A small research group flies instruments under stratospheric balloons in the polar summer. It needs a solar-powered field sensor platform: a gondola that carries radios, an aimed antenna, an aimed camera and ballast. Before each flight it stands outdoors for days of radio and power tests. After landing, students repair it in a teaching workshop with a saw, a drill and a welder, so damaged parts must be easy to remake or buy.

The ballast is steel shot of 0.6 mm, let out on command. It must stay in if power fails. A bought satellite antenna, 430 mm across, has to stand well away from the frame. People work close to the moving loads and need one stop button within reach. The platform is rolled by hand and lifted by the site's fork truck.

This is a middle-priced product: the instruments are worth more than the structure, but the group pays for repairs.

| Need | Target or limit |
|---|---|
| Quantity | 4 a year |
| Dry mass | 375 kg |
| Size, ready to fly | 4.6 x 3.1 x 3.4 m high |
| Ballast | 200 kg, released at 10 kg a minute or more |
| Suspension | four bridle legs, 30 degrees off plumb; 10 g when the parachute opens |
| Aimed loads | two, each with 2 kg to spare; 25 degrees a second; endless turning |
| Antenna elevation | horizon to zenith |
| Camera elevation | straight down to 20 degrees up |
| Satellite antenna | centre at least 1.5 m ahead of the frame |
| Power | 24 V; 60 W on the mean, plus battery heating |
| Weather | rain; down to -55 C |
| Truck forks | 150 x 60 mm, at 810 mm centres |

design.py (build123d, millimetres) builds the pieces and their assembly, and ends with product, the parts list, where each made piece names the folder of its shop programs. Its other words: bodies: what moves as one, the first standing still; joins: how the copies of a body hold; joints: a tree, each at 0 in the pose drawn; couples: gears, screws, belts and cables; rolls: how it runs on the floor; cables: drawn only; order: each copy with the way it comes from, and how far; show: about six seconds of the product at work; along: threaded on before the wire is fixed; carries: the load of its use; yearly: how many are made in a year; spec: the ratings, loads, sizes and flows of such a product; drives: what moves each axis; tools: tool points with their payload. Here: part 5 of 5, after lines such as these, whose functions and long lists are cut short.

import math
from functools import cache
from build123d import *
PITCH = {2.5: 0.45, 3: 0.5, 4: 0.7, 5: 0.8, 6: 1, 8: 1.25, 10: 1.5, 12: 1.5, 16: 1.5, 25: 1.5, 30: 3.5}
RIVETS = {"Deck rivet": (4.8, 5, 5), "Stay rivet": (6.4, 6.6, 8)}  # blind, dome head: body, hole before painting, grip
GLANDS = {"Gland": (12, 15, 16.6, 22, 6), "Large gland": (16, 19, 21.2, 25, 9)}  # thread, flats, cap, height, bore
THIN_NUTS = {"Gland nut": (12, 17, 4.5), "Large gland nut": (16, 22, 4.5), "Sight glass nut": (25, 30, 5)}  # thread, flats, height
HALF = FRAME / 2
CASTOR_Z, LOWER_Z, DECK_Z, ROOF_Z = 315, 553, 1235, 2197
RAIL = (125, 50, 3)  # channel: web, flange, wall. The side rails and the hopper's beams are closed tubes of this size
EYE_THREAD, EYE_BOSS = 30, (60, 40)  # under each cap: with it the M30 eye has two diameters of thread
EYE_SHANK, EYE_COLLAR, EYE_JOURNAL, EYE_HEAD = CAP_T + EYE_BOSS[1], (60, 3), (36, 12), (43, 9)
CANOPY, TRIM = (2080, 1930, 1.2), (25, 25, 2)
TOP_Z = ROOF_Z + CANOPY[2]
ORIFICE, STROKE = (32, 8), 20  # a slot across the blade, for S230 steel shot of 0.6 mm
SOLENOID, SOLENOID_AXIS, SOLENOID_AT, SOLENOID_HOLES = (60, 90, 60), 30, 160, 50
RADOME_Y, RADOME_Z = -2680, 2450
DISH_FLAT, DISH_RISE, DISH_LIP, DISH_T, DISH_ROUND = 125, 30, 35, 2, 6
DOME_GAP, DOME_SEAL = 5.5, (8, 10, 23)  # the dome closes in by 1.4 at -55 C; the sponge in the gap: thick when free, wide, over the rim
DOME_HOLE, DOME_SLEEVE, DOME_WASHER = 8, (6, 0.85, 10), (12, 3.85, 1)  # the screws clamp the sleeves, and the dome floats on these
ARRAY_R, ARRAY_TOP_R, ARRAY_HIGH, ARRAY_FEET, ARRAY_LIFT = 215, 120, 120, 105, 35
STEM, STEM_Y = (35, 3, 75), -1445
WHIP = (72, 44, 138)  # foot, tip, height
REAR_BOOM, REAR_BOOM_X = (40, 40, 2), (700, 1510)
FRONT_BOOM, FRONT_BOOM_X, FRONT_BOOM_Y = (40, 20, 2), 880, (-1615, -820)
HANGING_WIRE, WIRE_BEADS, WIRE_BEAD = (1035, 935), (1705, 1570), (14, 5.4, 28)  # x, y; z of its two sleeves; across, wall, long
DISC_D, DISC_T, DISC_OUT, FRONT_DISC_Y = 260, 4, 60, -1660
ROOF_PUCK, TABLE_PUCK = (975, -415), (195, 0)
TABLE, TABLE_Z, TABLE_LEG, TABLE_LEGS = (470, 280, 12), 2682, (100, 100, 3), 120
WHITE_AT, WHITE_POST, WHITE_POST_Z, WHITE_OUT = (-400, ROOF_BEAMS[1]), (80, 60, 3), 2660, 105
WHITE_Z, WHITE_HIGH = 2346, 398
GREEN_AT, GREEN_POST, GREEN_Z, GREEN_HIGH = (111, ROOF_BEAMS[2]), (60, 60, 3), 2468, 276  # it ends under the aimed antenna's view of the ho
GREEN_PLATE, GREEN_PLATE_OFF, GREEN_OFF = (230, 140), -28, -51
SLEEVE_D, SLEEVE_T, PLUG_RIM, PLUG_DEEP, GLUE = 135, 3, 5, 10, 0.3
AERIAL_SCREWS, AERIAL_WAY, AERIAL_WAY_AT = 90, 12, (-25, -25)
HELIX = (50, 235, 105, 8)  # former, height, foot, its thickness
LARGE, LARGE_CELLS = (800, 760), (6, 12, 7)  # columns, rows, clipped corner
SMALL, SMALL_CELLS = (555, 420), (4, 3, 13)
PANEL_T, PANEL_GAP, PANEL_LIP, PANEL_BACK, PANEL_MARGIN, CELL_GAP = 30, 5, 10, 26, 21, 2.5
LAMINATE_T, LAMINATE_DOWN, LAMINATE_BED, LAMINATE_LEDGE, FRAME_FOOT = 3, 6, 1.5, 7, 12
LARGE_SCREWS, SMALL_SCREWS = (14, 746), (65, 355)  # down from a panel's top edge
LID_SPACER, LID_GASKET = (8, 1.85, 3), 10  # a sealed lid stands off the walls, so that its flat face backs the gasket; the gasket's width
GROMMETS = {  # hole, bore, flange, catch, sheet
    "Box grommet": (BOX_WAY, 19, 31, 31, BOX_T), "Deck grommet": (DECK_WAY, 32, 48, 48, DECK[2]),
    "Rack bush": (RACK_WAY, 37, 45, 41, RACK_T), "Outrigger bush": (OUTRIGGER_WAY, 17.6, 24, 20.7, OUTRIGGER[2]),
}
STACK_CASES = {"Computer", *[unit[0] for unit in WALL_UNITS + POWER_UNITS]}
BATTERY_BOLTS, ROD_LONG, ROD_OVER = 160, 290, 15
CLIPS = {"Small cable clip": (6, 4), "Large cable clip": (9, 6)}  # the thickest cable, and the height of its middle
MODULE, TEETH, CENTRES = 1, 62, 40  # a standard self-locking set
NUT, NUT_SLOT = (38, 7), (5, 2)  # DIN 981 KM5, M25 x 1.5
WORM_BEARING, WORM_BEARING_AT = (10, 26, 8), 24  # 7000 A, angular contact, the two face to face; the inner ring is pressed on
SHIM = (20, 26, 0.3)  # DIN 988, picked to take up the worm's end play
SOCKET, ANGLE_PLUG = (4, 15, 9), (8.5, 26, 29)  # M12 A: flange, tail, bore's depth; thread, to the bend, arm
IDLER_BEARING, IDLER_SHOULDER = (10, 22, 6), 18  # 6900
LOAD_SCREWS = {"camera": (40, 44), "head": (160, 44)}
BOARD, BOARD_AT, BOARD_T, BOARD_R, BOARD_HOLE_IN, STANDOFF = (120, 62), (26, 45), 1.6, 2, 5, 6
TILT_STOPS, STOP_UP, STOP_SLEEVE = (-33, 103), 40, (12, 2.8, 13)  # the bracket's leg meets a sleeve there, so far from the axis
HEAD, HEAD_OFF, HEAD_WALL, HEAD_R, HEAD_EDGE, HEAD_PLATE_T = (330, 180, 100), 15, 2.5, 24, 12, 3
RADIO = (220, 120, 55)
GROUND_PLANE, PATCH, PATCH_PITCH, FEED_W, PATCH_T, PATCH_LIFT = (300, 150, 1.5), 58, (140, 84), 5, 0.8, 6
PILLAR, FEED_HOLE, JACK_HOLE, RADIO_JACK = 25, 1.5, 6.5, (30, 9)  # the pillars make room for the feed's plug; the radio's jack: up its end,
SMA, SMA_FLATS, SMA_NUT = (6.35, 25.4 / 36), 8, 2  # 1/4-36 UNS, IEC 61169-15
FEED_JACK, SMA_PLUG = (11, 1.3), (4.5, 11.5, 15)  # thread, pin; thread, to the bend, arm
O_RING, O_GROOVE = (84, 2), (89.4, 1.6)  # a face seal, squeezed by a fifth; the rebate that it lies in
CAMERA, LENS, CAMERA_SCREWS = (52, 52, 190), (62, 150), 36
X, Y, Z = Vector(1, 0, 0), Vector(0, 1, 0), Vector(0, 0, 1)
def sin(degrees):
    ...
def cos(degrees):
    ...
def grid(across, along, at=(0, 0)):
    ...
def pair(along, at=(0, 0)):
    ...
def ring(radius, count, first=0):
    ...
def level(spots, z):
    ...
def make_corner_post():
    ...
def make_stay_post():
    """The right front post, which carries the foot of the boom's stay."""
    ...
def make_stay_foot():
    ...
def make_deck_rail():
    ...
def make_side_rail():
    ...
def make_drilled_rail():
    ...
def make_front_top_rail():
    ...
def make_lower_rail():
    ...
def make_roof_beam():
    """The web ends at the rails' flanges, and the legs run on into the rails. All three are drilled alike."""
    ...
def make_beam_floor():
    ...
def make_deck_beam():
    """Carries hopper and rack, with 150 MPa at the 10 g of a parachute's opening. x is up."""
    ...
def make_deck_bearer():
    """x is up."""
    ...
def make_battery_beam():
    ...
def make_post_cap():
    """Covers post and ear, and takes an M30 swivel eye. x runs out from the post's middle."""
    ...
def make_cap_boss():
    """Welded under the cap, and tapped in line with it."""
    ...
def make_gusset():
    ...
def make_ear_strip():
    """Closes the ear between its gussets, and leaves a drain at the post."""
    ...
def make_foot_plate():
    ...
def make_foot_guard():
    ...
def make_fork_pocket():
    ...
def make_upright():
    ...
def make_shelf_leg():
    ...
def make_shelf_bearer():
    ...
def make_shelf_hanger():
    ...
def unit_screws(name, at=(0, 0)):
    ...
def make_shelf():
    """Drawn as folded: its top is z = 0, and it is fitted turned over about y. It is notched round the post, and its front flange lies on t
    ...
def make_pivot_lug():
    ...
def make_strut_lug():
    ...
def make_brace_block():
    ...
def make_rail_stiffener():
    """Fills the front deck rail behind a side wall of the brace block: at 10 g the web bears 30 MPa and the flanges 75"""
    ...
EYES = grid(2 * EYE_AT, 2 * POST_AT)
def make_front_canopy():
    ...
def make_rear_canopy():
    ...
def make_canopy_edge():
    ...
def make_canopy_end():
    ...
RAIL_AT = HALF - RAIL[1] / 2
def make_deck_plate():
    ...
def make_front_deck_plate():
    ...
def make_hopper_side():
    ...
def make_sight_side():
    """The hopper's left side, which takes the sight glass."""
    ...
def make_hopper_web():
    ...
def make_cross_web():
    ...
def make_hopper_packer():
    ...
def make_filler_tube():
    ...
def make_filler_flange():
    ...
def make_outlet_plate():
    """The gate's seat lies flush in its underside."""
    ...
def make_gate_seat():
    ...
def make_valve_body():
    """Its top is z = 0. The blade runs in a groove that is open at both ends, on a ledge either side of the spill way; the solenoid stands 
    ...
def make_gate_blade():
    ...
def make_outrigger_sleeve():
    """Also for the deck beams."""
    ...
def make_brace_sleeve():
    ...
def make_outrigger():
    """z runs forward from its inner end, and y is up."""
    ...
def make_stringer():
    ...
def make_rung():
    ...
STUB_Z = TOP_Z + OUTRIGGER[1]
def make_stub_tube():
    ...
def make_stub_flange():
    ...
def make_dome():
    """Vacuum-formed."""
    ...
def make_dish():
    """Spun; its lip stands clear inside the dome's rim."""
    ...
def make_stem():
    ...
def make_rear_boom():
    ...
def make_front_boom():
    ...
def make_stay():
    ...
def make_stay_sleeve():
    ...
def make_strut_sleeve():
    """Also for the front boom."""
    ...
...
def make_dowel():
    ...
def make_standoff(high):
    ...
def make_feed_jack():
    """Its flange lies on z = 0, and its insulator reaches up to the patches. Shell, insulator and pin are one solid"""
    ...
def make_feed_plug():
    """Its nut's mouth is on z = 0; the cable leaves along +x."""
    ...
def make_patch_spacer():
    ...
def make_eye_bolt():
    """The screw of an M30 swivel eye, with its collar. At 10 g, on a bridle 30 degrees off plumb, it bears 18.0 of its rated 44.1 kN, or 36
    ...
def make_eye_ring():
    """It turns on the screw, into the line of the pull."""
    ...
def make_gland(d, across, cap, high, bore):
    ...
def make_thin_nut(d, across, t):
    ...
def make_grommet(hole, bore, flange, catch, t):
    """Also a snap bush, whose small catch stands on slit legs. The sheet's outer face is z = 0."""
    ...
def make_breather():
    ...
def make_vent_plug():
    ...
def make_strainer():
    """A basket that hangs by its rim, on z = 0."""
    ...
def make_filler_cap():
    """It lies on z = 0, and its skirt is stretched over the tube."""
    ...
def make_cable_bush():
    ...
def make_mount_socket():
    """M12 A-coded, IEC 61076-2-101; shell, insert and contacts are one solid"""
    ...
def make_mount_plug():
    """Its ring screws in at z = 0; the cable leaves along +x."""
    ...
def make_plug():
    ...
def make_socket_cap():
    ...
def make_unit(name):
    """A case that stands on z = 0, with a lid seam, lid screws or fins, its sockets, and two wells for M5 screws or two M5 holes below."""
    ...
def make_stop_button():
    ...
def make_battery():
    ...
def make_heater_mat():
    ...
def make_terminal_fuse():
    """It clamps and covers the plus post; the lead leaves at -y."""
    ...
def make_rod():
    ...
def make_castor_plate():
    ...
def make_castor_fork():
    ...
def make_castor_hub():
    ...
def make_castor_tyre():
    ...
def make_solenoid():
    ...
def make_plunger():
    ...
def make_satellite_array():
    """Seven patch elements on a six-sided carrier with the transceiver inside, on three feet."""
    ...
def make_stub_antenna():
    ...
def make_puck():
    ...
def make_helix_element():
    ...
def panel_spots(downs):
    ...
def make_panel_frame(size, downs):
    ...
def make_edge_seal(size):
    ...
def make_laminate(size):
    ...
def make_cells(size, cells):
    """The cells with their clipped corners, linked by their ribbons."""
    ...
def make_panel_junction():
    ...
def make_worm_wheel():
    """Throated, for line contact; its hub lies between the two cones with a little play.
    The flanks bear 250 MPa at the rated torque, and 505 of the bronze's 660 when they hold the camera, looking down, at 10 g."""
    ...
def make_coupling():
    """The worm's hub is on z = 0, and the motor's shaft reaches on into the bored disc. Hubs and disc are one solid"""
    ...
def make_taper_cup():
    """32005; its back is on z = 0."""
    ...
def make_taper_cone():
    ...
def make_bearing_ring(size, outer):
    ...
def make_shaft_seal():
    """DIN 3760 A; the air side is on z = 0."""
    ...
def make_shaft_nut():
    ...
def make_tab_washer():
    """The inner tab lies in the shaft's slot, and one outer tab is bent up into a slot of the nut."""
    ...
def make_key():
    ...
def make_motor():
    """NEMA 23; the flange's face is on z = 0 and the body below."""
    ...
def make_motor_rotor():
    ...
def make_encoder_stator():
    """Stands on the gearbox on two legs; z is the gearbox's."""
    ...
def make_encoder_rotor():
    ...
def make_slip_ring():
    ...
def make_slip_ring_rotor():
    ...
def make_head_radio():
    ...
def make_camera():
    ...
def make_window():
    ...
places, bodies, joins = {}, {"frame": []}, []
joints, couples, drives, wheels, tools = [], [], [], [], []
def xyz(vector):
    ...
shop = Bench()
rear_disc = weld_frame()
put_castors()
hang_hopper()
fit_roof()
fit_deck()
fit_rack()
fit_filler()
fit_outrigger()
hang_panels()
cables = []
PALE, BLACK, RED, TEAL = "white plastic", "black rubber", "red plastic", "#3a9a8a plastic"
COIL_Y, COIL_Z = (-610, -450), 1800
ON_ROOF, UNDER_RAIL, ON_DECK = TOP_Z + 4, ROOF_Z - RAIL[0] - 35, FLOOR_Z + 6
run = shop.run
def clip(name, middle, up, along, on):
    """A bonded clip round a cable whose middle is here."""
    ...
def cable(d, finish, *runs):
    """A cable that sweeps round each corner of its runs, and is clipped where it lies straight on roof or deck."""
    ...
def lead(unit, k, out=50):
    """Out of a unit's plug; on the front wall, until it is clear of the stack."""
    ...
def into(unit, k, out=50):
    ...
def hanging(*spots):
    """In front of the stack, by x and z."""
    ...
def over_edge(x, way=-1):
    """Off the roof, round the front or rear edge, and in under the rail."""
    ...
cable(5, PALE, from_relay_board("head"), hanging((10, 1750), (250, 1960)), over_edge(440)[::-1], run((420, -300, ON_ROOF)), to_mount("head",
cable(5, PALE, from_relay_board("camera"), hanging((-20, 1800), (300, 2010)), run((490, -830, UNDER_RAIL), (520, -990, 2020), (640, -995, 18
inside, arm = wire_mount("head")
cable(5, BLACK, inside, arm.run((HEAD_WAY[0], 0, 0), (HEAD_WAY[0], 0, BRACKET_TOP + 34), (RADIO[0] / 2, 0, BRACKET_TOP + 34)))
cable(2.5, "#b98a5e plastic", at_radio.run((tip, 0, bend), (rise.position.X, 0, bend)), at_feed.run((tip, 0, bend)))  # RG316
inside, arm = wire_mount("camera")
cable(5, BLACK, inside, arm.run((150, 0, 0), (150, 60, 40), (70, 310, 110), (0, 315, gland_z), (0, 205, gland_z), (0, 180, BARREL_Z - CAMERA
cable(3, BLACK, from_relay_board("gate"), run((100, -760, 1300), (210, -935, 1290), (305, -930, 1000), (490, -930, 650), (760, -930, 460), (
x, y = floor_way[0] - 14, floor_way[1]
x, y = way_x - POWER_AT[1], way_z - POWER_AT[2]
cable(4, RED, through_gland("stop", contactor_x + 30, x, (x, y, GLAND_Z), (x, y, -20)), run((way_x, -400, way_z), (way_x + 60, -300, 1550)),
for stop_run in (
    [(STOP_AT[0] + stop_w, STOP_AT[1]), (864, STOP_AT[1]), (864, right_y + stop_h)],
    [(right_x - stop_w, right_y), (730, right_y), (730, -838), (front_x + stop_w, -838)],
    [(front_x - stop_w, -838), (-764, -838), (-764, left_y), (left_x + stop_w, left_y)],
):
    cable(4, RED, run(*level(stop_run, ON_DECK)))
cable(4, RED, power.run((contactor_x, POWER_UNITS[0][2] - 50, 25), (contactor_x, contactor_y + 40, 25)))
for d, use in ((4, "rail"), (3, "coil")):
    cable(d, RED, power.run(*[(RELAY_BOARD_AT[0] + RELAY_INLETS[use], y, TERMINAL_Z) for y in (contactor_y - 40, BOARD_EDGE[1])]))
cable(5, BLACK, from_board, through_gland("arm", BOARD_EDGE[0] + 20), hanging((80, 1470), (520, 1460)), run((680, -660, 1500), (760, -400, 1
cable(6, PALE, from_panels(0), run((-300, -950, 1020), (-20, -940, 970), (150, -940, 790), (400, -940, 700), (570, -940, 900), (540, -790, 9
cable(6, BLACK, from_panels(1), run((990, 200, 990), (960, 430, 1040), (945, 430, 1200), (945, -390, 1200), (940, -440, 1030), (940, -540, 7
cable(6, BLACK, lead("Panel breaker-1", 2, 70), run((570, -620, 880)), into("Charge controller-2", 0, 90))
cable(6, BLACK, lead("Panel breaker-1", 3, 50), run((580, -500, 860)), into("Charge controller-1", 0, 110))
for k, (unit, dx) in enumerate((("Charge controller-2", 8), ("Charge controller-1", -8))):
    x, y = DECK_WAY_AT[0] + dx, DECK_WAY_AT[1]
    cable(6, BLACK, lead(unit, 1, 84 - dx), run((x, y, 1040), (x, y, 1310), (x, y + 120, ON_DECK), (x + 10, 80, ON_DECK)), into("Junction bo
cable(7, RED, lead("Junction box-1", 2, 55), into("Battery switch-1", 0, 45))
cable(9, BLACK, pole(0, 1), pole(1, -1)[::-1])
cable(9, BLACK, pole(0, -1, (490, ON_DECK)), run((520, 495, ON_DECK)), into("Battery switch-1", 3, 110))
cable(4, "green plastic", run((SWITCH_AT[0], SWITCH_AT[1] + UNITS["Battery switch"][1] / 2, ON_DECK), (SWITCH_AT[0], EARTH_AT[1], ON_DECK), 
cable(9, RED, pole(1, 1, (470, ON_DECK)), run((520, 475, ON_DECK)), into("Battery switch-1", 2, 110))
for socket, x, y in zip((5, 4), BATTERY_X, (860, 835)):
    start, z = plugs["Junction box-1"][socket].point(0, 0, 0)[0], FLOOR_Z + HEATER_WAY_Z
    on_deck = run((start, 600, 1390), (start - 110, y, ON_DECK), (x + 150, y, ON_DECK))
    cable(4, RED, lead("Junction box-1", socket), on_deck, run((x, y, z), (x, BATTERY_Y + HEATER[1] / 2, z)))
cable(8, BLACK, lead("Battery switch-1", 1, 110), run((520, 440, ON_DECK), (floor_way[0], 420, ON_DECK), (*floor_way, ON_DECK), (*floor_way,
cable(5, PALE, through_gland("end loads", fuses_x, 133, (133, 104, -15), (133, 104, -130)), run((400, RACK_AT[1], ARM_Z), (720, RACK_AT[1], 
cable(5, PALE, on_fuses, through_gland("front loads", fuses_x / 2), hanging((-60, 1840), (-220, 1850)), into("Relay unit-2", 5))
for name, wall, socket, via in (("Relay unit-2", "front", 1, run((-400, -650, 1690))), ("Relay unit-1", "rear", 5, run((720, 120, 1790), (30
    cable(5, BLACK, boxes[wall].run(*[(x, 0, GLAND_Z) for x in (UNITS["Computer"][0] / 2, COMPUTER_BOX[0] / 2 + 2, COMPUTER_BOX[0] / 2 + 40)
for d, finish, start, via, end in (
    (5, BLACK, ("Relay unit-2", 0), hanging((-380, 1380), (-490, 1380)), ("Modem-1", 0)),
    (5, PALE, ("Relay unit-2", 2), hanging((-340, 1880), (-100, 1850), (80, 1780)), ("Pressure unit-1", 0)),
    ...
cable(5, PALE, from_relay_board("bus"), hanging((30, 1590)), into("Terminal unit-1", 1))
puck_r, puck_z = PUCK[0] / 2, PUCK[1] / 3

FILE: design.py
cable(8, PALE, run((0, RADOME_Y, RADOME_Z + DISH_T + ARRAY_LIFT), (0, RADOME_Y, TOP_Z - 40), (0, -2580, TOP_Z - 40), (0, -2500, TOP_Z - 6), (0, -2170, TOP_Z - 6), (0, -2000, 2110), (0, -1760, 1990), (-30, -1570, 2180), (-60, -1100, 2170), (-300, -950, 2020), (-760, -640, 1960), (-910, -600, 1930), (-895, -600, 1690), (-720, -690, 1540)), into("Modem-1", 1))
clip("Large cable clip", (0, -2380, TOP_Z - 6), -Z, Y, "Outrigger-1")
stub_z = STUB_Z + STEM[2] + 12
cable(5, PALE, run((0, STEM_Y + WHIP[0] / 2, stub_z), (0, STEM_Y + 90, stub_z), (0, -1280, STUB_Z + 5), (40, -1120, STUB_Z + 45), (110, -1020, 2200), (130, -990, UNDER_RAIL), (260, -760, 2000)), hanging((400, 1880)), into("Transponder-1", 0))
x, y = WHITE_AT[0] + AERIAL_WAY_AT[0], WHITE_AT[1] - WHITE_OUT + AERIAL_WAY_AT[1]
cable(6, PALE, run((x, y, WHITE_Z + PLUG_RIM + PLUG_DEEP), (x, y, ON_ROOF), (-200, -600, ON_ROOF)), over_edge(-150), hanging((200, 1990), (370, 1700)), into("Transmitter-1", 2))
x, y = GREEN_AT[0] + GREEN_OFF + AERIAL_WAY_AT[0], GREEN_AT[1] + AERIAL_WAY_AT[1]
cable(6, PALE, run((x, y, GREEN_Z + PLUG_RIM + PLUG_DEEP), (x, y, 2400), (20, y + 20, ON_ROOF)), over_edge(20, 1), run((60, 400, 1900)), into("Transmitter-2", 2))
x, y = TABLE_PUCK
cable(4, BLACK, run((x, y - puck_r, TABLE_Z + puck_z), (x, -110, TABLE_Z + puck_z), (x, -185, TABLE_Z + puck_z), (x - 20, -185, 2600), (120, -80, 2450), (150, -120, ON_ROOF), (170, -700, ON_ROOF)), over_edge(170), hanging((240, 1900)), into("Navigation receiver-1", 1))
x, y = ROOF_PUCK
coil, coil_top = [], ROOF_Z - RAIL[0] - CLIPS["Small cable clip"][1]
for turn_x in (RAIL_AT + 10, RAIL_AT - 10):  # its spare length hangs in a coil under the rail
    coil += run((turn_x + 8, COIL_Y[1], COIL_Z), (turn_x, COIL_Y[0], COIL_Z), (turn_x, COIL_Y[0], coil_top), (turn_x, COIL_Y[1], coil_top))
    clip("Small cable clip", (turn_x, sum(COIL_Y) / 2, coil_top), -Z, Y, "Drilled rail-3")
off_roof = run((x + puck_r, y, TOP_Z + puck_z), (x + 55, y, TOP_Z + puck_z), (x + 95, y, TOP_Z + puck_z), (x + 95, y, UNDER_RAIL), (HALF + 10, COIL_Y[1], UNDER_RAIL - 20))
cable(4, BLACK, off_roof, coil, run((HALF - RAIL[1], COIL_Y[1], 1850), (700, -660, 1930)), hanging((340, 1950)), into("Navigation receiver-1", 3))
x, y = FRONT_BOOM_X, FRONT_DISC_Y
beside = x - FRONT_BOOM[0] / 2 - 4
for along in (-1400, -1150):
    clip("Small cable clip", (beside, along, TOP_Z + puck_z), -X, Y, "Front boom-1")
cable(4, BLACK, run(*level([(x - puck_r, y), (x - 75, y), (x - 75, y + 80), (beside, y + 150), (beside, -1040)], TOP_Z + puck_z), (x - 50, -990, 2160), (740, -960, UNDER_RAIL), (600, -760, 2010)), hanging((360, 1720)), into("Navigation receiver-1", 2))
over_disc, drop = rear_disc.moved(Rot(0, 0, 110)), DISC_D / 2 + 25
x, y, z = 1075, HALF + REAR_BOOM[0] / 2, ROOF_Z - TRIM[2] - REAR_BOOM[1] - CLIPS["Small cable clip"][1]
clip("Small cable clip", (x, y, z), -Z, Y, "Rear boom-1")
slack = over_disc.run(*[(out, 0, DISC_T + puck_z) for out in (puck_r, drop)], (drop, 0, -45), (drop, 0, -110)) + run((1290, 1020, 1790), (x, y + 55, z), (x, y, z), (x, y - 55, z))
cable(3, BLACK, slack, run((x - 15, y - 130, UNDER_RAIL), (760, 600, UNDER_RAIL), (700, -600, 2010)), hanging((300, 1980), (200, 1740)), into("Navigation receiver-1", 0))
over_disc.put("Wire bead", (drop, 0, -75), X, 30)
cable(3, BLACK, lead("Transceiver-1", 3), run((680, -640, 1900), (740, 600, 2010), (1040, 740, UNDER_RAIL), (HANGING_WIRE[0], 860, 2150), (*HANGING_WIRE, 2150), (*HANGING_WIRE, WIRE_BEADS[-1])))
for z in WIRE_BEADS:
    shop.put("Wire bead", (*HANGING_WIRE, z), -Z, 200)


# ---- What each piece is
SECTION, SHEET, WHITE, DARK = "aluminium 6061-T6", "aluminium 5052-H32", "white paint", "#1c1d1f paint"
pieces = {}


def made(names, material, finish, folder=None, **more):
    for name in names.split(", "):
        pieces[name] = {"folder": folder or name.lower().replace(" ", "_"), "material": material, "finish": finish, **more}


def bought(name, what, finish, material, grams, **more):
    pieces[name] = {"bought": what, "finish": finish, "material": material, "grams": grams, **more}


def threads(d, spots, deep, way=Z, male=False, pitch=None):
    return [{"male": male, "d": d, "pitch": pitch or PITCH[d], "from": xyz(spot), "to": xyz(Vector(spot) + way * deep)} for spot in spots]


made("Corner post, Stay post, Stay foot, Side rail, Deck beam, Deck bearer, Filler tube, Rear ring, Deck rail, Drilled rail, Front top rail, Lower rail, Canopy edge, Canopy end, Post cap, Gusset, Foot plate, Fork pocket, Upright, Shelf leg, Shelf bearer, "
     "Pivot lug, Strut lug, Brace block, Outlet plate, Outrigger, Stringer, Rung, Stub tube, Stub flange, Stem, Rear boom, Front boom, Stay, "
     "Post foot, Camera post, Camera plate, Table foot, Table leg, Table top, Knee, White post, Antenna shelf, Green post, Green plate, Sleeve base, "
     "Outrigger sleeve, Brace sleeve, Stay sleeve, Strut sleeve, Right panel rail, Left panel rail, Cross bar, Level strut, Rising strut, Rack arm, Arm post, "
     "Mount base, Neck, Mount floor, Drive cheek, Idler cheek, Barrel, Cradle, Barrel cap, Cap boss, Shelf hanger, Rail stiffener", SECTION, WHITE)
made("Roof beam, Beam floor, Battery beam, Front deck plate, Hopper packer, Filler flange, Ear strip, Shelf, Front canopy, Rear canopy, Deck plate, Hopper side, Dish, Antenna disc, Plinth, Left plinth, Skirt, Rack floor, Rack end, "
     "Front wall, Rear wall, Sun shade, Computer box, Computer lid, Power box, Power lid, Battery box, Battery lid, Hood, Bracket, Head plate, "
     "Sight side, Hopper web, Cross web, Computer end, Power end", SHEET, WHITE)

for name in ("Mount floor", "Drive cheek", "Idler cheek", "Hood", "Bracket"):
    made(f"Dark {name.lower()}", pieces[name]["material"], DARK, pieces[name]["folder"])
made("Foot guard", "aluminium 6061-T4", WHITE)
made("Gearbox half, Worm holder, Motor holder, Clamp bar", SECTION, "aluminium")
made("Valve body", SECTION, "grey anodised aluminium")
made("Window ring", SECTION, "black anodised aluminium")
made("Ground plane", SHEET, "aluminium")
made("Patch array", "brass C260", "brass")
made("Bridge", "ABS", "black plastic")
made("Gate blade", "stainless steel 304", "stainless steel")
made("Hollow shaft, Idler pin", "stainless steel 303", "stainless steel")
made("Worm", "alloy steel 42CrMo4", "steel")
made("Cheek gasket, Floor gasket, Computer gasket, Power gasket, Gate seat", "foam", "black foam")
made("Side pad, Front pad, End pad, Chock, Floor pad, Lid pad", "foam", "grey foam")
made("Dome", "ASA", "white plastic")
made("Head cover", "PA12", WHITE)
made("White sleeve", "PVC", "white plastic")
made("Green sleeve", "PVC", "#c3cc52 plastic")
made("White cap", "PVC", "white plastic", "sleeve_cap")
made("Green cap", "PVC", "#c3cc52 plastic", "sleeve_cap")
made("Controller board, Relay board", "FR4", "green")

STANDARDS = {"Bolt": "ISO4017", "Nut": "ISO7040", "Plain nut": "ISO4032", "Cap screw": "ISO4762", "Button screw": "ISO7380", "Tapping screw": "TAPPING", "Clinch nut": "CLINCH"}
for name in places:
    kind, _, size = name.rpartition(" ")
    if kind in STANDARDS:
        pieces[name] = {"bought": f"{STANDARDS[kind]} {size}", "finish": "stainless steel"}
pieces["Rod"] = {"bought": f"ROD M8x{ROD_LONG}", "finish": "stainless steel"}
pieces["Dowel"] = {"bought": "ISO2338 4x12"}
pieces["Sealing washer"] = {"bought": "NYLON M4", "finish": "white plastic"}
pieces["O ring"] = {"bought": "ORING {}x{}".format(*O_RING), "finish": "black rubber", "material": "rubber EPDM"}
pieces["Gland"] = {"bought": "GLAND M12", "finish": "grey plastic"}
pieces["Large gland"] = {"bought": "GLAND M16", "finish": "grey plastic"}
pieces["Idler bearing inner ring"] = pieces["Idler bearing outer ring"] = {"bought": "BEARING 6900"}

for name, grams in (("inner", 7), ("outer", 12)):
    bought(f"Worm bearing {name} ring", "angular contact ball bearing 7000 A, 30 deg, sealed, 10 x 26 x 8, C0 2.3 kN", "ground steel", "bearing steel 100Cr6", grams)
EYE = f"swivel eye bolt M{EYE_THREAD} x {EYE_SHANK}, grade 10, 4500 kg in any direction"
bought("Eye bolt", EYE, "zinc steel", "alloy steel 42CrMo4", 580, threads=threads(EYE_THREAD, [(0, 0)], EYE_SHANK, -Z, True))
bought("Eye ring", EYE, WHITE, "alloy steel 42CrMo4", 900)
CASTOR = "twin-wheel swivel castor with brake, 250 x 70 tyres, top plate 180 x 150, 400 kg"
bought("Castor plate", CASTOR, "#a81c20 paint", "zinc steel", 1700)
bought("Castor fork", CASTOR, "#a81c20 paint", "zinc steel", 2200)
bought("Castor hub", CASTOR, "grey paint", "zinc steel", 1000)
bought("Castor tyre", CASTOR, "black rubber", "rubber NR", 900)
PULL = "pull solenoid 24 V, 20 W, continuous duty, frame 90 x 60 x 60, 25 N at a stroke of 20, with a 10 N return spring"
bought("Solenoid", PULL, "zinc steel", "zinc steel", 1450, threads=threads(5, pair(SOLENOID_HOLES), 8))
bought("Plunger", PULL, "steel", "nickel-plated steel", 185)
bought("Spring pin", "slotted spring pin ISO 8752 4 x 20, stainless", "stainless steel", "stainless spring steel 301", 1.3)
bought("Strainer", "basket strainer for an 80 mm filler neck, 2.5 mm slots, stainless", "stainless steel", "stainless steel 304", 160)
bought("Sight glass", "sight glass M25 x 1.5 with its gasket, aluminium and glass", "aluminium", "aluminium", 22, threads=threads(25, [(0, 0)], 12, -Z, True))
bought("Dome seal", "self-adhesive strip of closed-cell silicone sponge, {} x {}".format(*DOME_SEAL), "grey foam", "foam", 35)
bought("Dome sleeve", "spacer sleeve 4.3 x 6 x 10, aluminium", "aluminium", "aluminium", 0.4)
bought("Dome washer", "large washer ISO 7093, 4.3 x 12 x 1, stainless", "stainless steel", "stainless steel 304", 0.8)
bought("Filler cap", "push-on end cap for an 80 mm tube, silicone", "black rubber", "silicone", 45)
bought("Deck rivet", "blind rivet 4.8 x 10, dome, aluminium, grip 4 to 6", "aluminium", "aluminium AlMg3.5", 1.2, set=True)
bought("Stay rivet", "blind rivet 6.4 x 16, dome, aluminium, grip 6 to 10", "aluminium", "aluminium AlMg3.5", 3, set=True)
bought("Wire bead", "ferrite sleeve 14 x 3.2 x 28 in a snap-on shell", "white plastic", "ferrite", 16)
bought("Satellite array", "L-band satellite transceiver with seven-element antenna array, 24 V 30 W", "aluminium", "aluminium", 4500, threads=threads(6, ring(ARRAY_FEET, 3), 14))
bought("Stub antenna", "L-band helical stub antenna, passive", "white plastic", "ASA", 200, threads=threads(8, [(0, 0)], 18))
bought("Puck", "GNSS patch antenna, 65 mm, passive", "white plastic", "ASA", 110, threads=threads(5, [(0, 0)], 12))
bought("Helix element", "quadrifilar helix antenna element, passive", "copper", "copper on glass fibre", 260, threads=threads(5, pair(AERIAL_SCREWS), HELIX[3]))
# Both sizes have half cells, so that they match in series; the halves of the small panel lie edge to edge
for name, (w, h), downs, watts, volts, grams in (("Large", LARGE, LARGE_SCREWS, 100, 37, 6600), ("Small", SMALL, SMALL_SCREWS, 35, 13, 2700)):
    what = f"framed solar panel {watts} W, {volts} V 2.7 A, {w} x {h} x {PANEL_T}, with M6 inserts"
    bought(f"{name} panel frame", what, WHITE, "aluminium", 0.25 * grams, threads=threads(6, level(panel_spots(downs), -PANEL_T), FRAME_FOOT))
    bought(f"{name} edge seal", what, "white plastic", "silicone", 0.01 * grams)
    bought(f"{name} laminate", what, "white plastic", "glass", 0.64 * grams)
    bought(f"{name} cells", what, "#1b2033 paint", "silicon", 0.06 * grams)
    bought(f"{name} junction box", what, "black plastic", "PC", 0.04 * grams)
bought("Battery", "sealed lead-acid battery 12 V 100 Ah", "dark grey plastic", "ABS", 30000)
bought("Heater mat", "silicone heater mat 24 V 20 W, 300 x 168, with thermostat (off at 10 C) and thermal fuse", "#b5482f plastic", "glass cloth laminate", 110)
bought("Terminal fuse", "battery post clamp with a 60 A fuse, in an insulating cover", "red plastic", "PA6", 90)
for name, what, finish, grams in (
    ("Modem", "satellite data modem 24 V 8 W", WHITE, 1600), ("Relay unit", "command relay unit 24 V 3 W", "#6f7d86 paint", 1100),
    ("Pressure unit", "barometric pressure transducer 24 V 2 W", WHITE, 1700), ("Terminal unit", "signal terminal unit", "#d8c98f paint", 800),
    ("Converter", "DC-DC converter 24 V to 12 V 100 W", WHITE, 1200), ("Navigation receiver", "GNSS receiver 24 V 3 W", WHITE, 1000),
    ("Transponder", "air traffic transponder 24 V 10 W", "#f0c814 paint", 2200), ("Transmitter", "S-band telemetry transmitter 10 to 32 V 20 W", "#9fb0bd paint", 1300),
    ("Transceiver", "UHF command transceiver 24 V 10 W", "light grey paint", 1600), ("Stop station", "emergency stop station, twist release, 2 NC, 10 A", "yellow plastic", 180),
    ("Computer", "flight computer module 24 V 10 W", "aluminium", 1000), ("Fuse block", "blade fuse block, 12 ways, 32 V 60 A", "black plastic", 300),
    ("Contactor", "DC contactor 50 A, coil 24 V 3 W", "black plastic", 350), ("Charge controller", "MPPT solar charge controller, 100 V in, 24 V 10 A out", "light grey paint", 2200),
    ("Panel breaker", "DC circuit breaker, two poles, 100 V 6 A, in its case", "dark grey plastic", 450), ("Patch box", "umbilical patch box with eight sockets", WHITE, 900),
    ("Junction box", "junction box IP66 with fuse terminals: two of 10 A, two of 3 A, one of 2 A", WHITE, 400), ("Battery switch", "battery disconnect with a 20 A load fuse and a 15 A charge fuse, in its case", "#c8402c plastic", 700),
    ("Beacon", "recovery beacon with its own sealed battery", "#e8c040 plastic", 600),
):
    bought(name, what, finish, "aluminium" if "plastic" not in finish else "PC", grams, **({} if name in STACK_CASES else {"threads": threads(5, unit_screws(name), 12)}))
bought("Stop button", pieces["Stop station"]["bought"], "red plastic", "PA6", 30)
bought("Plug", "keyed bayonet cable plug, 22 mm, with the insert that its socket takes", "#8c8452 paint", "aluminium", 25)
bought("Socket cap", "dust cap for a bayonet socket, 22 mm", "black plastic", "PA6", 6)
bought("Standoff", "brass board pillar M3 x 6 with a 6 mm stud", "brass", "brass", 1.4, threads=threads(3, [(0, 0)], 6, -Z, True) + threads(3, [(0, 0, STANDOFF)], 5, -Z))
bought("Pillar", f"brass pillar M3 x {PILLAR} with a 6 mm stud", "brass", "brass", 5, threads=threads(3, [(0, 0)], 6, -Z, True) + threads(3, [(0, 0, PILLAR)], 10, -Z))
bought("Feed jack", "SMA bulkhead jack, 50 ohm, with extended insulator and solder pin", "brass", "brass", 3, threads=threads(SMA[0], [(0, 0)], FEED_JACK[0], -Z, True, SMA[1]))
bought("Jack nut", "nut 1/4-36 for an SMA jack", "brass", "brass", 0.4, threads=threads(SMA[0], [(0, 0)], SMA_NUT, pitch=SMA[1]))
bought("Feed plug", "SMA plug, angled, 50 ohm, for RG316", "brass", "brass", 5, threads=threads(SMA[0], [(0, 0)], SMA_PLUG[0], pitch=SMA[1]))
bought("Patch spacer", "spacer sleeve 3.2 x 7 x 6, nylon", "white plastic", "PA6", 0.2)
bought("Hood spacer", "spacer sleeve 3.2 x 5 x 2, stainless", "stainless steel", "stainless steel 304", 0.2)
bought("Shim", "shim ring {} x {} x {}, steel, DIN 988".format(*SHIM), "steel", "steel", 0.6)
bought("Lid spacer", "spacer sleeve 4.3 x 8 x 3, aluminium", "aluminium", "aluminium", 0.3)
for name, (d, _) in CLIPS.items():
    bought(name, f"bonded cable clip for cables to {d} mm, nylon", "white plastic", "PA6", 1)
for name, (d, _, t) in THIN_NUTS.items():
    bought(name, f"lock nut for an M{d} x 1.5 gland", "grey plastic", "PA6", d // 8, threads=threads(d, [(0, 0)], t))
for name, (hole, bore, _, _, t) in GROMMETS.items():
    kind, finish, material = ("rubber grommet", "black rubber", "rubber") if name.endswith("grommet") else ("nylon snap bush", "black plastic", "PA6")
    bought(name, f"{kind} for a {hole} mm hole, {hole} x {bore}, {t} mm panel", finish, material, hole // 7, flexible=True)
bought("Breather", "snap-in breather vent 8 mm", "grey plastic", "PA6", 1)
bought("Vent plug", "screw-in membrane breather vent M12 x 1.5, IP67", "grey plastic", "PA6", 3, threads=threads(12, [(0, 0)], 8, -Z, True))
bought("Stop sleeve", "spacer sleeve 6.4 x 12 x 13, aluminium", "aluminium", "aluminium", 3)
bought("Cable bush", "cable sealing bush 13 mm for 5 mm cable", "black rubber", "rubber EPDM", 2)
bought("Mount socket", "sealed M12 panel socket, 4 contacts of 4 A, with an M16 x 1.5 tail", "nickel", "brass", 21,
       threads=threads(16, [(0, 0)], SOCKET[1], -Z, True) + threads(12, [(0, 0, SOCKET[0])], SOCKET[2], -Z, pitch=1))
bought("Mount plug", "sealed M12 cable plug, angled, 4 contacts of 4 A", "black plastic", "PA6", 25, threads=threads(12, [(0, 0)], ANGLE_PLUG[0], Z, True, 1))
bought("Taper cup", "cup of taper roller bearing 32005, 47 x 11.5", "ground steel", "bearing steel 100Cr6", 36)
bought("Taper cone", "cone of taper roller bearing 32005, 25 x 15", "ground steel", "bearing steel 100Cr6", 74)
bought("Worm wheel", f"throated worm wheel, module {MODULE}, {TEETH} teeth, right hand, for {CENTRES} mm centres, CuAl10Ni, bore 25 with keyway", "bronze", "bronze CuAl10Ni", 250)
bought("Coupling", "Oldham coupling 19 x 22 with clamping hubs, bores 8 and 6.35, 1.7 N m", "aluminium", "aluminium", 12,
       threads=threads(2.5, [(x, 0.5, z) for x, _, z in COUPLING_SPOTS], 5.5, Y))
bought("Shaft seal", "rotary shaft seal 30 x 47 x 7, type A, VMQ, to -60 C", "black rubber", "silicone", 16)
bought("Shaft nut", "shaft nut DIN 981 KM5, M25 x 1.5", "steel", "steel C45", 25, threads=threads(25, [(0, 0)], NUT[1]))
bought("Tab washer", "tab washer DIN 5406 MB5", "steel", "steel DC01", 6)
bought("Key", "parallel key DIN6885 A 8 x 7 x 18, steel C45", "steel", "steel C45", 7)
STEPPER = "hybrid stepper motor 57HS56, 1.8 deg, 1.4 A, 1.2 N m, with flying leads"
bought("Motor", STEPPER, "black paint", "laminated steel", 480)
bought("Motor rotor", STEPPER, "ground steel", "stainless steel 303", 220)
KIT = "absolute hollow-shaft kit encoder, 14 bit, SPI, bore 20, 5 V"
bought("Encoder stator", KIT, "blue plastic", "PA6", 18)
bought("Encoder rotor", KIT, "steel", "stainless steel 303", 20)
CAPSULE = "capsule slip ring 12.9 mm, 12 ways of 2 A"
bought("Slip ring", CAPSULE, "black plastic", "PC", 6)
bought("Slip ring rotor", CAPSULE, "brass", "brass", 4)
bought("Head radio", "sealed S-band data transceiver with an SMA jack, RS-485, 24 V 15 W", "aluminium", "aluminium", 1200,
       threads=threads(5, grid(*LOAD_SCREWS["head"], (0, -HEAD_OFF)), 12) + threads(3, level(grid(*PATCH_PITCH), RADIO[2]), 10, -Z)
       + threads(SMA[0], [(-RADIO[0] / 2, 0, RADIO_JACK[0])], RADIO_JACK[1], -X, True, SMA[1]))
bought("Camera", "zoom camera with its own recorder, RS-485, 24 V 6 W", "black paint", "aluminium", 850, threads=threads(4, grid(CAMERA_SCREWS, CAMERA_SCREWS), 10))
bought("Window", "optical window 90 x 4", "clear", "glass", 64)

if __name__ == "__main__":
    assembly = Compound(children=[
        *[at * make_corner_post() for at in places["Corner post"]],  # Corner post
        *[at * make_stay_post() for at in places["Stay post"]],  # Stay post
        *[at * make_drilled_rail() for at in places["Drilled rail"]],  # Drilled rail
        *[at * make_lower_rail() for at in places["Lower rail"]],  # Lower rail
        *[at * make_front_top_rail() for at in places["Front top rail"]],  # Front top rail
        *[at * make_deck_rail() for at in places["Deck rail"]],  # Deck rail
        *[at * make_side_rail() for at in places["Side rail"]],  # Side rail
        *[at * make_roof_beam() for at in places["Roof beam"]],  # Roof beam
        *[at * make_deck_beam() for at in places["Deck beam"]],  # Deck beam
        *[at * make_deck_bearer() for at in places["Deck bearer"]],  # Deck bearer
        *[at * make_battery_beam() for at in places["Battery beam"]],  # Battery beam
        *[at * make_beam_floor() for at in places["Beam floor"]],  # Beam floor
        *[at * make_post_cap() for at in places["Post cap"]],  # Post cap
        *[at * make_cap_boss() for at in places["Cap boss"]],  # Cap boss
        *[at * make_gusset() for at in places["Gusset"]],  # Gusset
        *[at * make_ear_strip() for at in places["Ear strip"]],  # Ear strip
        *[at * make_foot_plate() for at in places["Foot plate"]],  # Foot plate
        *[at * make_foot_guard() for at in places["Foot guard"]],  # Foot guard
        *[at * make_fork_pocket() for at in places["Fork pocket"]],  # Fork pocket
        *[at * make_upright() for at in places["Upright"]],  # Upright
        *[at * make_shelf_bearer() for at in places["Shelf bearer"]],  # Shelf bearer
        *[at * make_shelf_leg() for at in places["Shelf leg"]],  # Shelf leg
        *[at * make_shelf() for at in places["Shelf"]],  # Shelf
        *[at * make_shelf_hanger() for at in places["Shelf hanger"]],  # Shelf hanger
        *[at * make_pivot_lug() for at in places["Pivot lug"]],  # Pivot lug
        *[at * make_strut_lug() for at in places["Strut lug"]],  # Strut lug
        *[at * make_rail_stiffener() for at in places["Rail stiffener"]],  # Rail stiffener
        *[at * make_brace_block() for at in places["Brace block"]],  # Brace block
        *[at * make_brace_sleeve() for at in places["Brace sleeve"]],  # Brace sleeve
        *[at * make_rear_boom() for at in places["Rear boom"]],  # Rear boom
        *[at * make_antenna_disc() for at in places["Antenna disc"]],  # Antenna disc
        *[at * make_stay_foot() for at in places["Stay foot"]],  # Stay foot
        *[at * make_rivet(*RIVETS["Stay rivet"]) for at in places["Stay rivet"]],  # Stay rivet
        *[at * make_castor_plate() for at in places["Castor plate"]],  # Castor plate
        *[at * make_castor_fork() for at in places["Castor fork"]],  # Castor fork
        *[at * make_castor_hub() for at in places["Castor hub"]],  # Castor hub
        *[at * make_castor_tyre() for at in places["Castor tyre"]],  # Castor tyre
        *[at * make_hex_bolt(10, 40) for at in places["Bolt M10x40"]],  # Bolt M10x40
        *[at * make_outlet_plate() for at in places["Outlet plate"]],  # Outlet plate
        *[at * make_hopper_side() for at in places["Hopper side"]],  # Hopper side
        *[at * make_sight_side() for at in places["Sight side"]],  # Sight side
        *[at * make_hopper_web() for at in places["Hopper web"]],  # Hopper web
        *[at * make_cross_web() for at in places["Cross web"]],  # Cross web
        *[at * make_sight_glass() for at in places["Sight glass"]],  # Sight glass
        *[at * make_thin_nut(*THIN_NUTS["Sight glass nut"]) for at in places["Sight glass nut"]],  # Sight glass nut
        *[at * make_gate_seat() for at in places["Gate seat"]],  # Gate seat
        *[at * make_hopper_packer() for at in places["Hopper packer"]],  # Hopper packer
        *[at * make_valve_body() for at in places["Valve body"]],  # Valve body
        *[at * make_gate_blade() for at in places["Gate blade"]],  # Gate blade
        *[at * make_solenoid() for at in places["Solenoid"]],  # Solenoid
        *[at * make_plunger() for at in places["Plunger"]],  # Plunger
        *[at * make_spring_pin() for at in places["Spring pin"]],  # Spring pin
        *[at * make_cap_screw(5, 45) for at in places["Cap screw M5x45"]],  # Cap screw M5x45
        *[at * make_cap_screw(5, 30) for at in places["Cap screw M5x30"]],  # Cap screw M5x30
        *[at * make_hex_bolt(8, 20) for at in places["Bolt M8x20"]],  # Bolt M8x20
        *[at * make_lock_nut(8) for at in places["Nut M8"]],  # Nut M8
        *[at * make_front_canopy() for at in places["Front canopy"]],  # Front canopy
        *[at * make_canopy_edge() for at in places["Canopy edge"]],  # Canopy edge
        *[at * make_canopy_end() for at in places["Canopy end"]],  # Canopy end
        *[at * make_rear_canopy() for at in places["Rear canopy"]],  # Rear canopy
        *[at * make_button_screw(6, 16) for at in places["Button screw M6x16"]],  # Button screw M6x16
        *[at * make_lock_nut(6) for at in places["Nut M6"]],  # Nut M6
        *[at * make_eye_bolt() for at in places["Eye bolt"]],  # Eye bolt
        *[at * make_eye_ring() for at in places["Eye ring"]],  # Eye ring
        *[at * make_puck() for at in places["Puck"]],  # Puck
        *[at * make_cap_screw(5, 12) for at in places["Cap screw M5x12"]],  # Cap screw M5x12
        *[at * make_camera_post() for at in places["Camera post"]],  # Camera post
        *[at * make_post_foot() for at in places["Post foot"]],  # Post foot
        *[at * make_camera_plate() for at in places["Camera plate"]],  # Camera plate
        *[at * make_hex_bolt(8, 16) for at in places["Bolt M8x16"]],  # Bolt M8x16
        *[at * make_table_foot() for at in places["Table foot"]],  # Table foot
        *[at * make_table_leg() for at in places["Table leg"]],  # Table leg
        *[at * make_table_top() for at in places["Table top"]],  # Table top
        *[at * make_knee() for at in places["Knee"]],  # Knee
        *[at * make_cap_screw(5, 20) for at in places["Cap screw M5x20"]],  # Cap screw M5x20
        *[at * make_white_post() for at in places["White post"]],  # White post
        *[at * make_antenna_shelf() for at in places["Antenna shelf"]],  # Antenna shelf
        *[at * make_sleeve_base() for at in places["Sleeve base"]],  # Sleeve base
        *[at * make_helix_element() for at in places["Helix element"]],  # Helix element
        *[at * make_white_sleeve() for at in places["White sleeve"]],  # White sleeve
        *[at * make_sleeve_cap() for at in places["White cap"]],  # White cap
        *[at * make_green_post() for at in places["Green post"]],  # Green post
        *[at * make_green_plate() for at in places["Green plate"]],  # Green plate
        *[at * make_green_sleeve() for at in places["Green sleeve"]],  # Green sleeve
        *[at * make_sleeve_cap() for at in places["Green cap"]],  # Green cap
        *[at * make_mount_base() for at in places["Mount base"]],  # Mount base
        *[at * make_neck() for at in places["Neck"]],  # Neck
        *[at * make_hollow_shaft() for at in places["Hollow shaft"]],  # Hollow shaft
        *[at * make_shaft_seal() for at in places["Shaft seal"]],  # Shaft seal
        *[at * make_mount_floor() for at in places["Dark mount floor"]],  # Dark mount floor
        *[at * make_taper_cup() for at in places["Taper cup"]],  # Taper cup
        *[at * make_taper_cone() for at in places["Taper cone"]],  # Taper cone
        *[at * make_key() for at in places["Key"]],  # Key
        *[at * make_gearbox_half() for at in places["Gearbox half"]],  # Gearbox half
        *[at * make_worm_wheel() for at in places["Worm wheel"]],  # Worm wheel
        *[at * make_dowel() for at in places["Dowel"]],  # Dowel
        *[at * make_coupling() for at in places["Coupling"]],  # Coupling
        *[at * make_cap_screw(2.5, 8) for at in places["Cap screw M2.5x8"]],  # Cap screw M2.5x8
        *[at * make_tab_washer() for at in places["Tab washer"]],  # Tab washer
        *[at * make_shaft_nut() for at in places["Shaft nut"]],  # Shaft nut
        *[at * make_cap_screw(5, 60) for at in places["Cap screw M5x60"]],  # Cap screw M5x60
        *[at * make_worm() for at in places["Worm"]],  # Worm
        *[at * make_bearing_ring(WORM_BEARING, True) for at in places["Worm bearing outer ring"]],  # Worm bearing outer ring
        *[at * make_bearing_ring(WORM_BEARING, False) for at in places["Worm bearing inner ring"]],  # Worm bearing inner ring
        *[at * make_shim() for at in places["Shim"]],  # Shim
        *[at * make_worm_holder() for at in places["Worm holder"]],  # Worm holder
        *[at * make_motor_holder() for at in places["Motor holder"]],  # Motor holder
        *[at * make_motor() for at in places["Motor"]],  # Motor
        *[at * make_motor_rotor() for at in places["Motor rotor"]],  # Motor rotor
        *[at * make_cap_screw(4, 40) for at in places["Cap screw M4x40"]],  # Cap screw M4x40
        *[at * make_cap_screw(4, 20) for at in places["Cap screw M4x20"]],  # Cap screw M4x20
        *[at * make_encoder_stator() for at in places["Encoder stator"]],  # Encoder stator
        *[at * make_encoder_rotor() for at in places["Encoder rotor"]],  # Encoder rotor
        *[at * make_slip_ring() for at in places["Slip ring"]],  # Slip ring
        *[at * make_slip_ring_rotor() for at in places["Slip ring rotor"]],  # Slip ring rotor
        *[at * make_bridge() for at in places["Bridge"]],  # Bridge
        *[at * make_cap_screw(3, 25) for at in places["Cap screw M3x25"]],  # Cap screw M3x25
        *[at * make_cap_screw(5, 14) for at in places["Cap screw M5x14"]],  # Cap screw M5x14
        *[at * make_mount_socket() for at in places["Mount socket"]],  # Mount socket
        *[at * make_drive_cheek() for at in places["Dark drive cheek"]],  # Dark drive cheek
        *[at * make_idler_cheek() for at in places["Dark idler cheek"]],  # Dark idler cheek
        *[at * make_bearing_ring(IDLER_BEARING, True) for at in places["Idler bearing outer ring"]],  # Idler bearing outer ring
        *[at * make_bearing_ring(IDLER_BEARING, False) for at in places["Idler bearing inner ring"]],  # Idler bearing inner ring
        *[at * make_standoff(STANDOFF) for at in places["Standoff"]],  # Standoff
        *[at * make_controller_board() for at in places["Controller board"]],  # Controller board
        *[at * make_button_screw(3, 6) for at in places["Button screw M3x6"]],  # Button screw M3x6
        *[at * make_button_screw(4, 16) for at in places["Button screw M4x16"]],  # Button screw M4x16
        *[at * make_cheek_gasket() for at in places["Cheek gasket"]],  # Cheek gasket
        *[at * make_floor_gasket() for at in places["Floor gasket"]],  # Floor gasket
        *[at * make_hood_spacer() for at in places["Hood spacer"]],  # Hood spacer
        *[at * make_hood() for at in places["Dark hood"]],  # Dark hood
        *[at * make_button_screw(3, 10) for at in places["Button screw M3x10"]],  # Button screw M3x10
        *[at * make_breather() for at in places["Breather"]],  # Breather
        *[at * make_bracket() for at in places["Dark bracket"]],  # Dark bracket
        *[at * make_head_plate() for at in places["Head plate"]],  # Head plate
        *[at * make_head_radio() for at in places["Head radio"]],  # Head radio
        *[at * make_button_screw(5, 16) for at in places["Button screw M5x16"]],  # Button screw M5x16
        *[at * make_standoff(PILLAR) for at in places["Pillar"]],  # Pillar
        *[at * make_ground_plane() for at in places["Ground plane"]],  # Ground plane
        *[at * make_feed_jack() for at in places["Feed jack"]],  # Feed jack
        *[at * make_thin_nut(SMA[0], SMA_FLATS, SMA_NUT) for at in places["Jack nut"]],  # Jack nut
        *[at * make_feed_plug() for at in places["Feed plug"]],  # Feed plug
        *[at * make_patch_spacer() for at in places["Patch spacer"]],  # Patch spacer
        *[at * make_patch_array() for at in places["Patch array"]],  # Patch array

        *[at * make_button_screw(3, 16) for at in places["Button screw M3x16"]],  # Button screw M3x16
        *[at * make_gland(*GLANDS["Gland"]) for at in places["Gland"]],  # Gland
        *[at * make_thin_nut(*THIN_NUTS["Gland nut"]) for at in places["Gland nut"]],  # Gland nut
        *[at * make_head_cover() for at in places["Head cover"]],  # Head cover
        *[at * make_tapping_screw(3.5, 13) for at in places["Tapping screw 3.5x13"]],  # Tapping screw 3.5x13
        *[at * make_button_screw(5, 12) for at in places["Button screw M5x12"]],  # Button screw M5x12
        *[at * make_idler_pin() for at in places["Idler pin"]],  # Idler pin
        *[at * make_button_screw(4, 10) for at in places["Button screw M4x10"]],  # Button screw M4x10
        *[at * make_cable_bush() for at in places["Cable bush"]],  # Cable bush
        *[at * make_spacer(*STOP_SLEEVE) for at in places["Stop sleeve"]],  # Stop sleeve
        *[at * make_cap_screw(6, 20) for at in places["Cap screw M6x20"]],  # Cap screw M6x20
        *[at * make_mount_plug() for at in places["Mount plug"]],  # Mount plug
        *[at * make_mount_floor() for at in places["Mount floor"]],  # Mount floor
        *[at * make_drive_cheek() for at in places["Drive cheek"]],  # Drive cheek
        *[at * make_idler_cheek() for at in places["Idler cheek"]],  # Idler cheek
        *[at * make_hood() for at in places["Hood"]],  # Hood
        *[at * make_barrel() for at in places["Barrel"]],  # Barrel
        *[at * make_cradle() for at in places["Cradle"]],  # Cradle
        *[at * make_window_ring() for at in places["Window ring"]],  # Window ring
        *[at * make_window() for at in places["Window"]],  # Window
        *[at * make_rear_ring() for at in places["Rear ring"]],  # Rear ring
        *[at * make_barrel_cap() for at in places["Barrel cap"]],  # Barrel cap
        *[at * make_o_ring() for at in places["O ring"]],  # O ring
        *[at * make_camera() for at in places["Camera"]],  # Camera
        *[at * make_sealing_washer() for at in places["Sealing washer"]],  # Sealing washer
        *[at * make_vent_plug() for at in places["Vent plug"]],  # Vent plug
        *[at * make_button_screw(4, 12) for at in places["Button screw M4x12"]],  # Button screw M4x12
        *[at * make_bracket() for at in places["Bracket"]],  # Bracket
        *[at * make_front_boom() for at in places["Front boom"]],  # Front boom
        *[at * make_strut_sleeve() for at in places["Strut sleeve"]],  # Strut sleeve
        *[at * make_stay() for at in places["Stay"]],  # Stay
        *[at * make_stay_sleeve() for at in places["Stay sleeve"]],  # Stay sleeve
        *[at * make_hex_bolt(8, 40) for at in places["Bolt M8x40"]],  # Bolt M8x40
        *[at * make_hex_bolt(8, 50) for at in places["Bolt M8x50"]],  # Bolt M8x50
        *[at * make_deck_plate() for at in places["Deck plate"]],  # Deck plate
        *[at * make_front_deck_plate() for at in places["Front deck plate"]],  # Front deck plate
        *[at * make_rivet(*RIVETS["Deck rivet"]) for at in places["Deck rivet"]],  # Deck rivet
        *[at * make_grommet(*GROMMETS["Deck grommet"]) for at in places["Deck grommet"]],  # Deck grommet
        *[at * make_hex_bolt(6, 16) for at in places["Bolt M6x16"]],  # Bolt M6x16
        *[at * make_battery_box() for at in places["Battery box"]],  # Battery box
        *[at * make_clinch_nut(4) for at in places["Clinch nut M4"]],  # Clinch nut M4
        *[at * make_side_pad() for at in places["Side pad"]],  # Side pad
        *[at * make_end_pad() for at in places["End pad"]],  # End pad
        *[at * make_chock() for at in places["Chock"]],  # Chock
        *[at * make_front_pad() for at in places["Front pad"]],  # Front pad
        *[at * make_floor_pad() for at in places["Floor pad"]],  # Floor pad
        *[at * make_lid_pad() for at in places["Lid pad"]],  # Lid pad
        *[at * make_heater_mat() for at in places["Heater mat"]],  # Heater mat
        *[at * make_battery() for at in places["Battery"]],  # Battery
        *[at * make_clamp_bar() for at in places["Clamp bar"]],  # Clamp bar
        *[at * make_rod() for at in places["Rod"]],  # Rod
        *[at * make_plain_nut(8) for at in places["Plain nut M8"]],  # Plain nut M8
        *[at * make_terminal_fuse() for at in places["Terminal fuse"]],  # Terminal fuse
        *[at * make_battery_lid() for at in places["Battery lid"]],  # Battery lid
        *[at * make_button_screw(4, 6) for at in places["Button screw M4x6"]],  # Button screw M4x6
        *[at * make_grommet(*GROMMETS["Box grommet"]) for at in places["Box grommet"]],  # Box grommet
        *[at * make_rack_floor() for at in places["Rack floor"]],  # Rack floor
        *[at * make_left_plinth() for at in places["Left plinth"]],  # Left plinth
        *[at * make_plinth() for at in places["Plinth"]],  # Plinth
        *[at * make_skirt() for at in places["Skirt"]],  # Skirt
        *[at * make_rack_end() for at in places["Rack end"]],  # Rack end
        *[at * make_clinch_nut(5) for at in places["Clinch nut M5"]],  # Clinch nut M5
        *[at * make_grommet(*GROMMETS["Rack bush"]) for at in places["Rack bush"]],  # Rack bush
        *[at * make_unit("Relay unit") for at in places["Relay unit"]],  # Relay unit
        *[at * make_plug() for at in places["Plug"]],  # Plug
        *[at * make_cap_screw(5, 16) for at in places["Cap screw M5x16"]],  # Cap screw M5x16
        *[at * make_front_wall() for at in places["Front wall"]],  # Front wall
        *[at * make_rack_arm() for at in places["Rack arm"]],  # Rack arm
        *[at * make_computer_box() for at in places["Computer box"]],  # Computer box
        *[at * make_unit("Computer") for at in places["Computer"]],  # Computer
        *[at * make_computer_end() for at in places["Computer end"]],  # Computer end
        *[at * make_computer_lid() for at in places["Computer lid"]],  # Computer lid
        *[at * make_computer_gasket() for at in places["Computer gasket"]],  # Computer gasket
        *[at * make_spacer(*LID_SPACER) for at in places["Lid spacer"]],  # Lid spacer
        *[at * make_power_box() for at in places["Power box"]],  # Power box
        *[at * make_power_end() for at in places["Power end"]],  # Power end
        *[at * make_gland(*GLANDS["Large gland"]) for at in places["Large gland"]],  # Large gland
        *[at * make_thin_nut(*THIN_NUTS["Large gland nut"]) for at in places["Large gland nut"]],  # Large gland nut
        *[at * make_unit("Fuse block") for at in places["Fuse block"]],  # Fuse block
        *[at * make_unit("Contactor") for at in places["Contactor"]],  # Contactor
        *[at * make_relay_board() for at in places["Relay board"]],  # Relay board
        *[at * make_power_lid() for at in places["Power lid"]],  # Power lid
        *[at * make_power_gasket() for at in places["Power gasket"]],  # Power gasket
        *[at * make_unit("Modem") for at in places["Modem"]],  # Modem
        *[at * make_unit("Pressure unit") for at in places["Pressure unit"]],  # Pressure unit
        *[at * make_unit("Terminal unit") for at in places["Terminal unit"]],  # Terminal unit
        *[at * make_unit("Converter") for at in places["Converter"]],  # Converter
        *[at * make_unit("Navigation receiver") for at in places["Navigation receiver"]],  # Navigation receiver
        *[at * make_unit("Transponder") for at in places["Transponder"]],  # Transponder
        *[at * make_unit("Transmitter") for at in places["Transmitter"]],  # Transmitter
        *[at * make_unit("Transceiver") for at in places["Transceiver"]],  # Transceiver
        *[at * make_button_screw(5, 10) for at in places["Button screw M5x10"]],  # Button screw M5x10
        *[at * make_rear_wall() for at in places["Rear wall"]],  # Rear wall
        *[at * make_arm_post() for at in places["Arm post"]],  # Arm post
        *[at * make_sun_shade() for at in places["Sun shade"]],  # Sun shade
        *[at * make_unit("Patch box") for at in places["Patch box"]],  # Patch box
        *[at * make_socket_cap() for at in places["Socket cap"]],  # Socket cap
        *[at * make_unit("Junction box") for at in places["Junction box"]],  # Junction box
        *[at * make_unit("Battery switch") for at in places["Battery switch"]],  # Battery switch
        *[at * make_unit("Beacon") for at in places["Beacon"]],  # Beacon
        *[at * make_unit("Stop station") for at in places["Stop station"]],  # Stop station
        *[at * make_stop_button() for at in places["Stop button"]],  # Stop button
        *[at * make_unit("Charge controller") for at in places["Charge controller"]],  # Charge controller
        *[at * make_unit("Panel breaker") for at in places["Panel breaker"]],  # Panel breaker
        *[at * make_filler_tube() for at in places["Filler tube"]],  # Filler tube
        *[at * make_filler_flange() for at in places["Filler flange"]],  # Filler flange
        *[at * make_strainer() for at in places["Strainer"]],  # Strainer
        *[at * make_filler_cap() for at in places["Filler cap"]],  # Filler cap
        *[at * make_outrigger() for at in places["Outrigger"]],  # Outrigger
        *[at * make_outrigger_sleeve() for at in places["Outrigger sleeve"]],  # Outrigger sleeve
        *[at * make_stem() for at in places["Stem"]],  # Stem
        *[at * make_grommet(*GROMMETS["Outrigger bush"]) for at in places["Outrigger bush"]],  # Outrigger bush
        *[at * make_hex_bolt(8, 70) for at in places["Bolt M8x70"]],  # Bolt M8x70
        *[at * make_stringer() for at in places["Stringer"]],  # Stringer
        *[at * make_rung() for at in places["Rung"]],  # Rung
        *[at * make_hex_bolt(10, 100) for at in places["Bolt M10x100"]],  # Bolt M10x100
        *[at * make_lock_nut(10) for at in places["Nut M10"]],  # Nut M10
        *[at * make_stub_antenna() for at in places["Stub antenna"]],  # Stub antenna
        *[at * make_hex_bolt(8, 140) for at in places["Bolt M8x140"]],  # Bolt M8x140
        *[at * make_stub_tube() for at in places["Stub tube"]],  # Stub tube
        *[at * make_stub_flange() for at in places["Stub flange"]],  # Stub flange
        *[at * make_dish() for at in places["Dish"]],  # Dish
        *[at * make_hex_bolt(8, 12) for at in places["Bolt M8x12"]],  # Bolt M8x12
        *[at * make_satellite_array() for at in places["Satellite array"]],  # Satellite array
        *[at * make_hex_bolt(6, 12) for at in places["Bolt M6x12"]],  # Bolt M6x12
        *[at * make_dome() for at in places["Dome"]],  # Dome
        *[at * make_dome_seal() for at in places["Dome seal"]],  # Dome seal
        *[at * make_spacer(*DOME_SLEEVE) for at in places["Dome sleeve"]],  # Dome sleeve
        *[at * make_spacer(*DOME_WASHER) for at in places["Dome washer"]],  # Dome washer
        *[at * make_hex_bolt(8, 60) for at in places["Bolt M8x60"]],  # Bolt M8x60
        *[at * make_left_panel_rail() for at in places["Left panel rail"]],  # Left panel rail
        *[at * make_cross_bar() for at in places["Cross bar"]],  # Cross bar
        *[at * make_right_panel_rail() for at in places["Right panel rail"]],  # Right panel rail
        *[at * make_level_strut() for at in places["Level strut"]],  # Level strut
        *[at * make_rising_strut() for at in places["Rising strut"]],  # Rising strut
        *[at * make_panel_frame(LARGE, LARGE_SCREWS) for at in places["Large panel frame"]],  # Large panel frame
        *[at * make_edge_seal(LARGE) for at in places["Large edge seal"]],  # Large edge seal
        *[at * make_laminate(LARGE) for at in places["Large laminate"]],  # Large laminate
        *[at * make_panel_junction() for at in places["Large junction box"]],  # Large junction box
        *[at * make_cells(LARGE, LARGE_CELLS) for at in places["Large cells"]],  # Large cells
        *[at * make_panel_frame(SMALL, SMALL_SCREWS) for at in places["Small panel frame"]],  # Small panel frame
        *[at * make_edge_seal(SMALL) for at in places["Small edge seal"]],  # Small edge seal
        *[at * make_laminate(SMALL) for at in places["Small laminate"]],  # Small laminate
        *[at * make_panel_junction() for at in places["Small junction box"]],  # Small junction box
        *[at * make_cells(SMALL, SMALL_CELLS) for at in places["Small cells"]],  # Small cells
        *[at * make_hex_bolt(8, 25) for at in places["Bolt M8x25"]],  # Bolt M8x25
        *[at * make_cable_clip(*CLIPS["Small cable clip"]) for at in places["Small cable clip"]],  # Small cable clip
        *[at * make_cable_clip(*CLIPS["Large cable clip"]) for at in places["Large cable clip"]],  # Large cable clip
        *[at * make_wire_bead() for at in places["Wire bead"]],  # Wire bead
    ])

product = {
    "name": "Solar-powered balloon gondola with two pan-tilt mounts",
    "yearly": 4,
    "pieces": pieces,
    "bodies": bodies,
    "joins": joins,
    "joints": sorted(joints, key=lambda joint: joint["name"].endswith("worm")),
    "couples": couples,
    "drives": drives,
    "tools": tools,
    "rolls": {"along": [1, 0, 0], "wheels": wheels},
    "cables": cables,
    "order": shop.steps,
    "show": [
        {"move": {"roll": 300}, "seconds": 1},
        {"move": {"head pan": 100, "head tilt": -45, "camera pan": -70, "camera tilt": -30}, "seconds": 1.5},
        {"move": {"head pan": -90, "head tilt": 35, "camera pan": 60, "camera tilt": 60, "gate": STROKE}, "seconds": 2},
        {"move": {"head pan": 0, "head tilt": 0, "camera pan": 0, "camera tilt": 0, "gate": 0}, "seconds": 1.5},
    ],
    "carries": [{"on": ["Hopper side-1", "Hopper side-2", "Hopper side-3", "Sight side-1"], "newtons": 2000}],  # 200 kg of steel shot, weighed in, up to the sight glass
    "spec": {
        "grams": 375000,
        "volts": 24,
        "hot": {"Heater mat-1": 35, "Heater mat-2": 35},  # 0.04 W a square centimetre under a battery that is kept at 10 C
        # The 10 g of the parachute's opening: 635 kg on a bridle 30 degrees off plumb, and the camera looking down
        "loads": [
            *[{"on": f"Eye ring-{k}", "newtons": 18000, "way": xyz(Z * cos(30) - Vector(spot).normalized() * sin(30))} for k, spot in enumerate(EYES, 1)],
            {"joint": "camera tilt", "newton_metres": 49},
        ],
    },
}
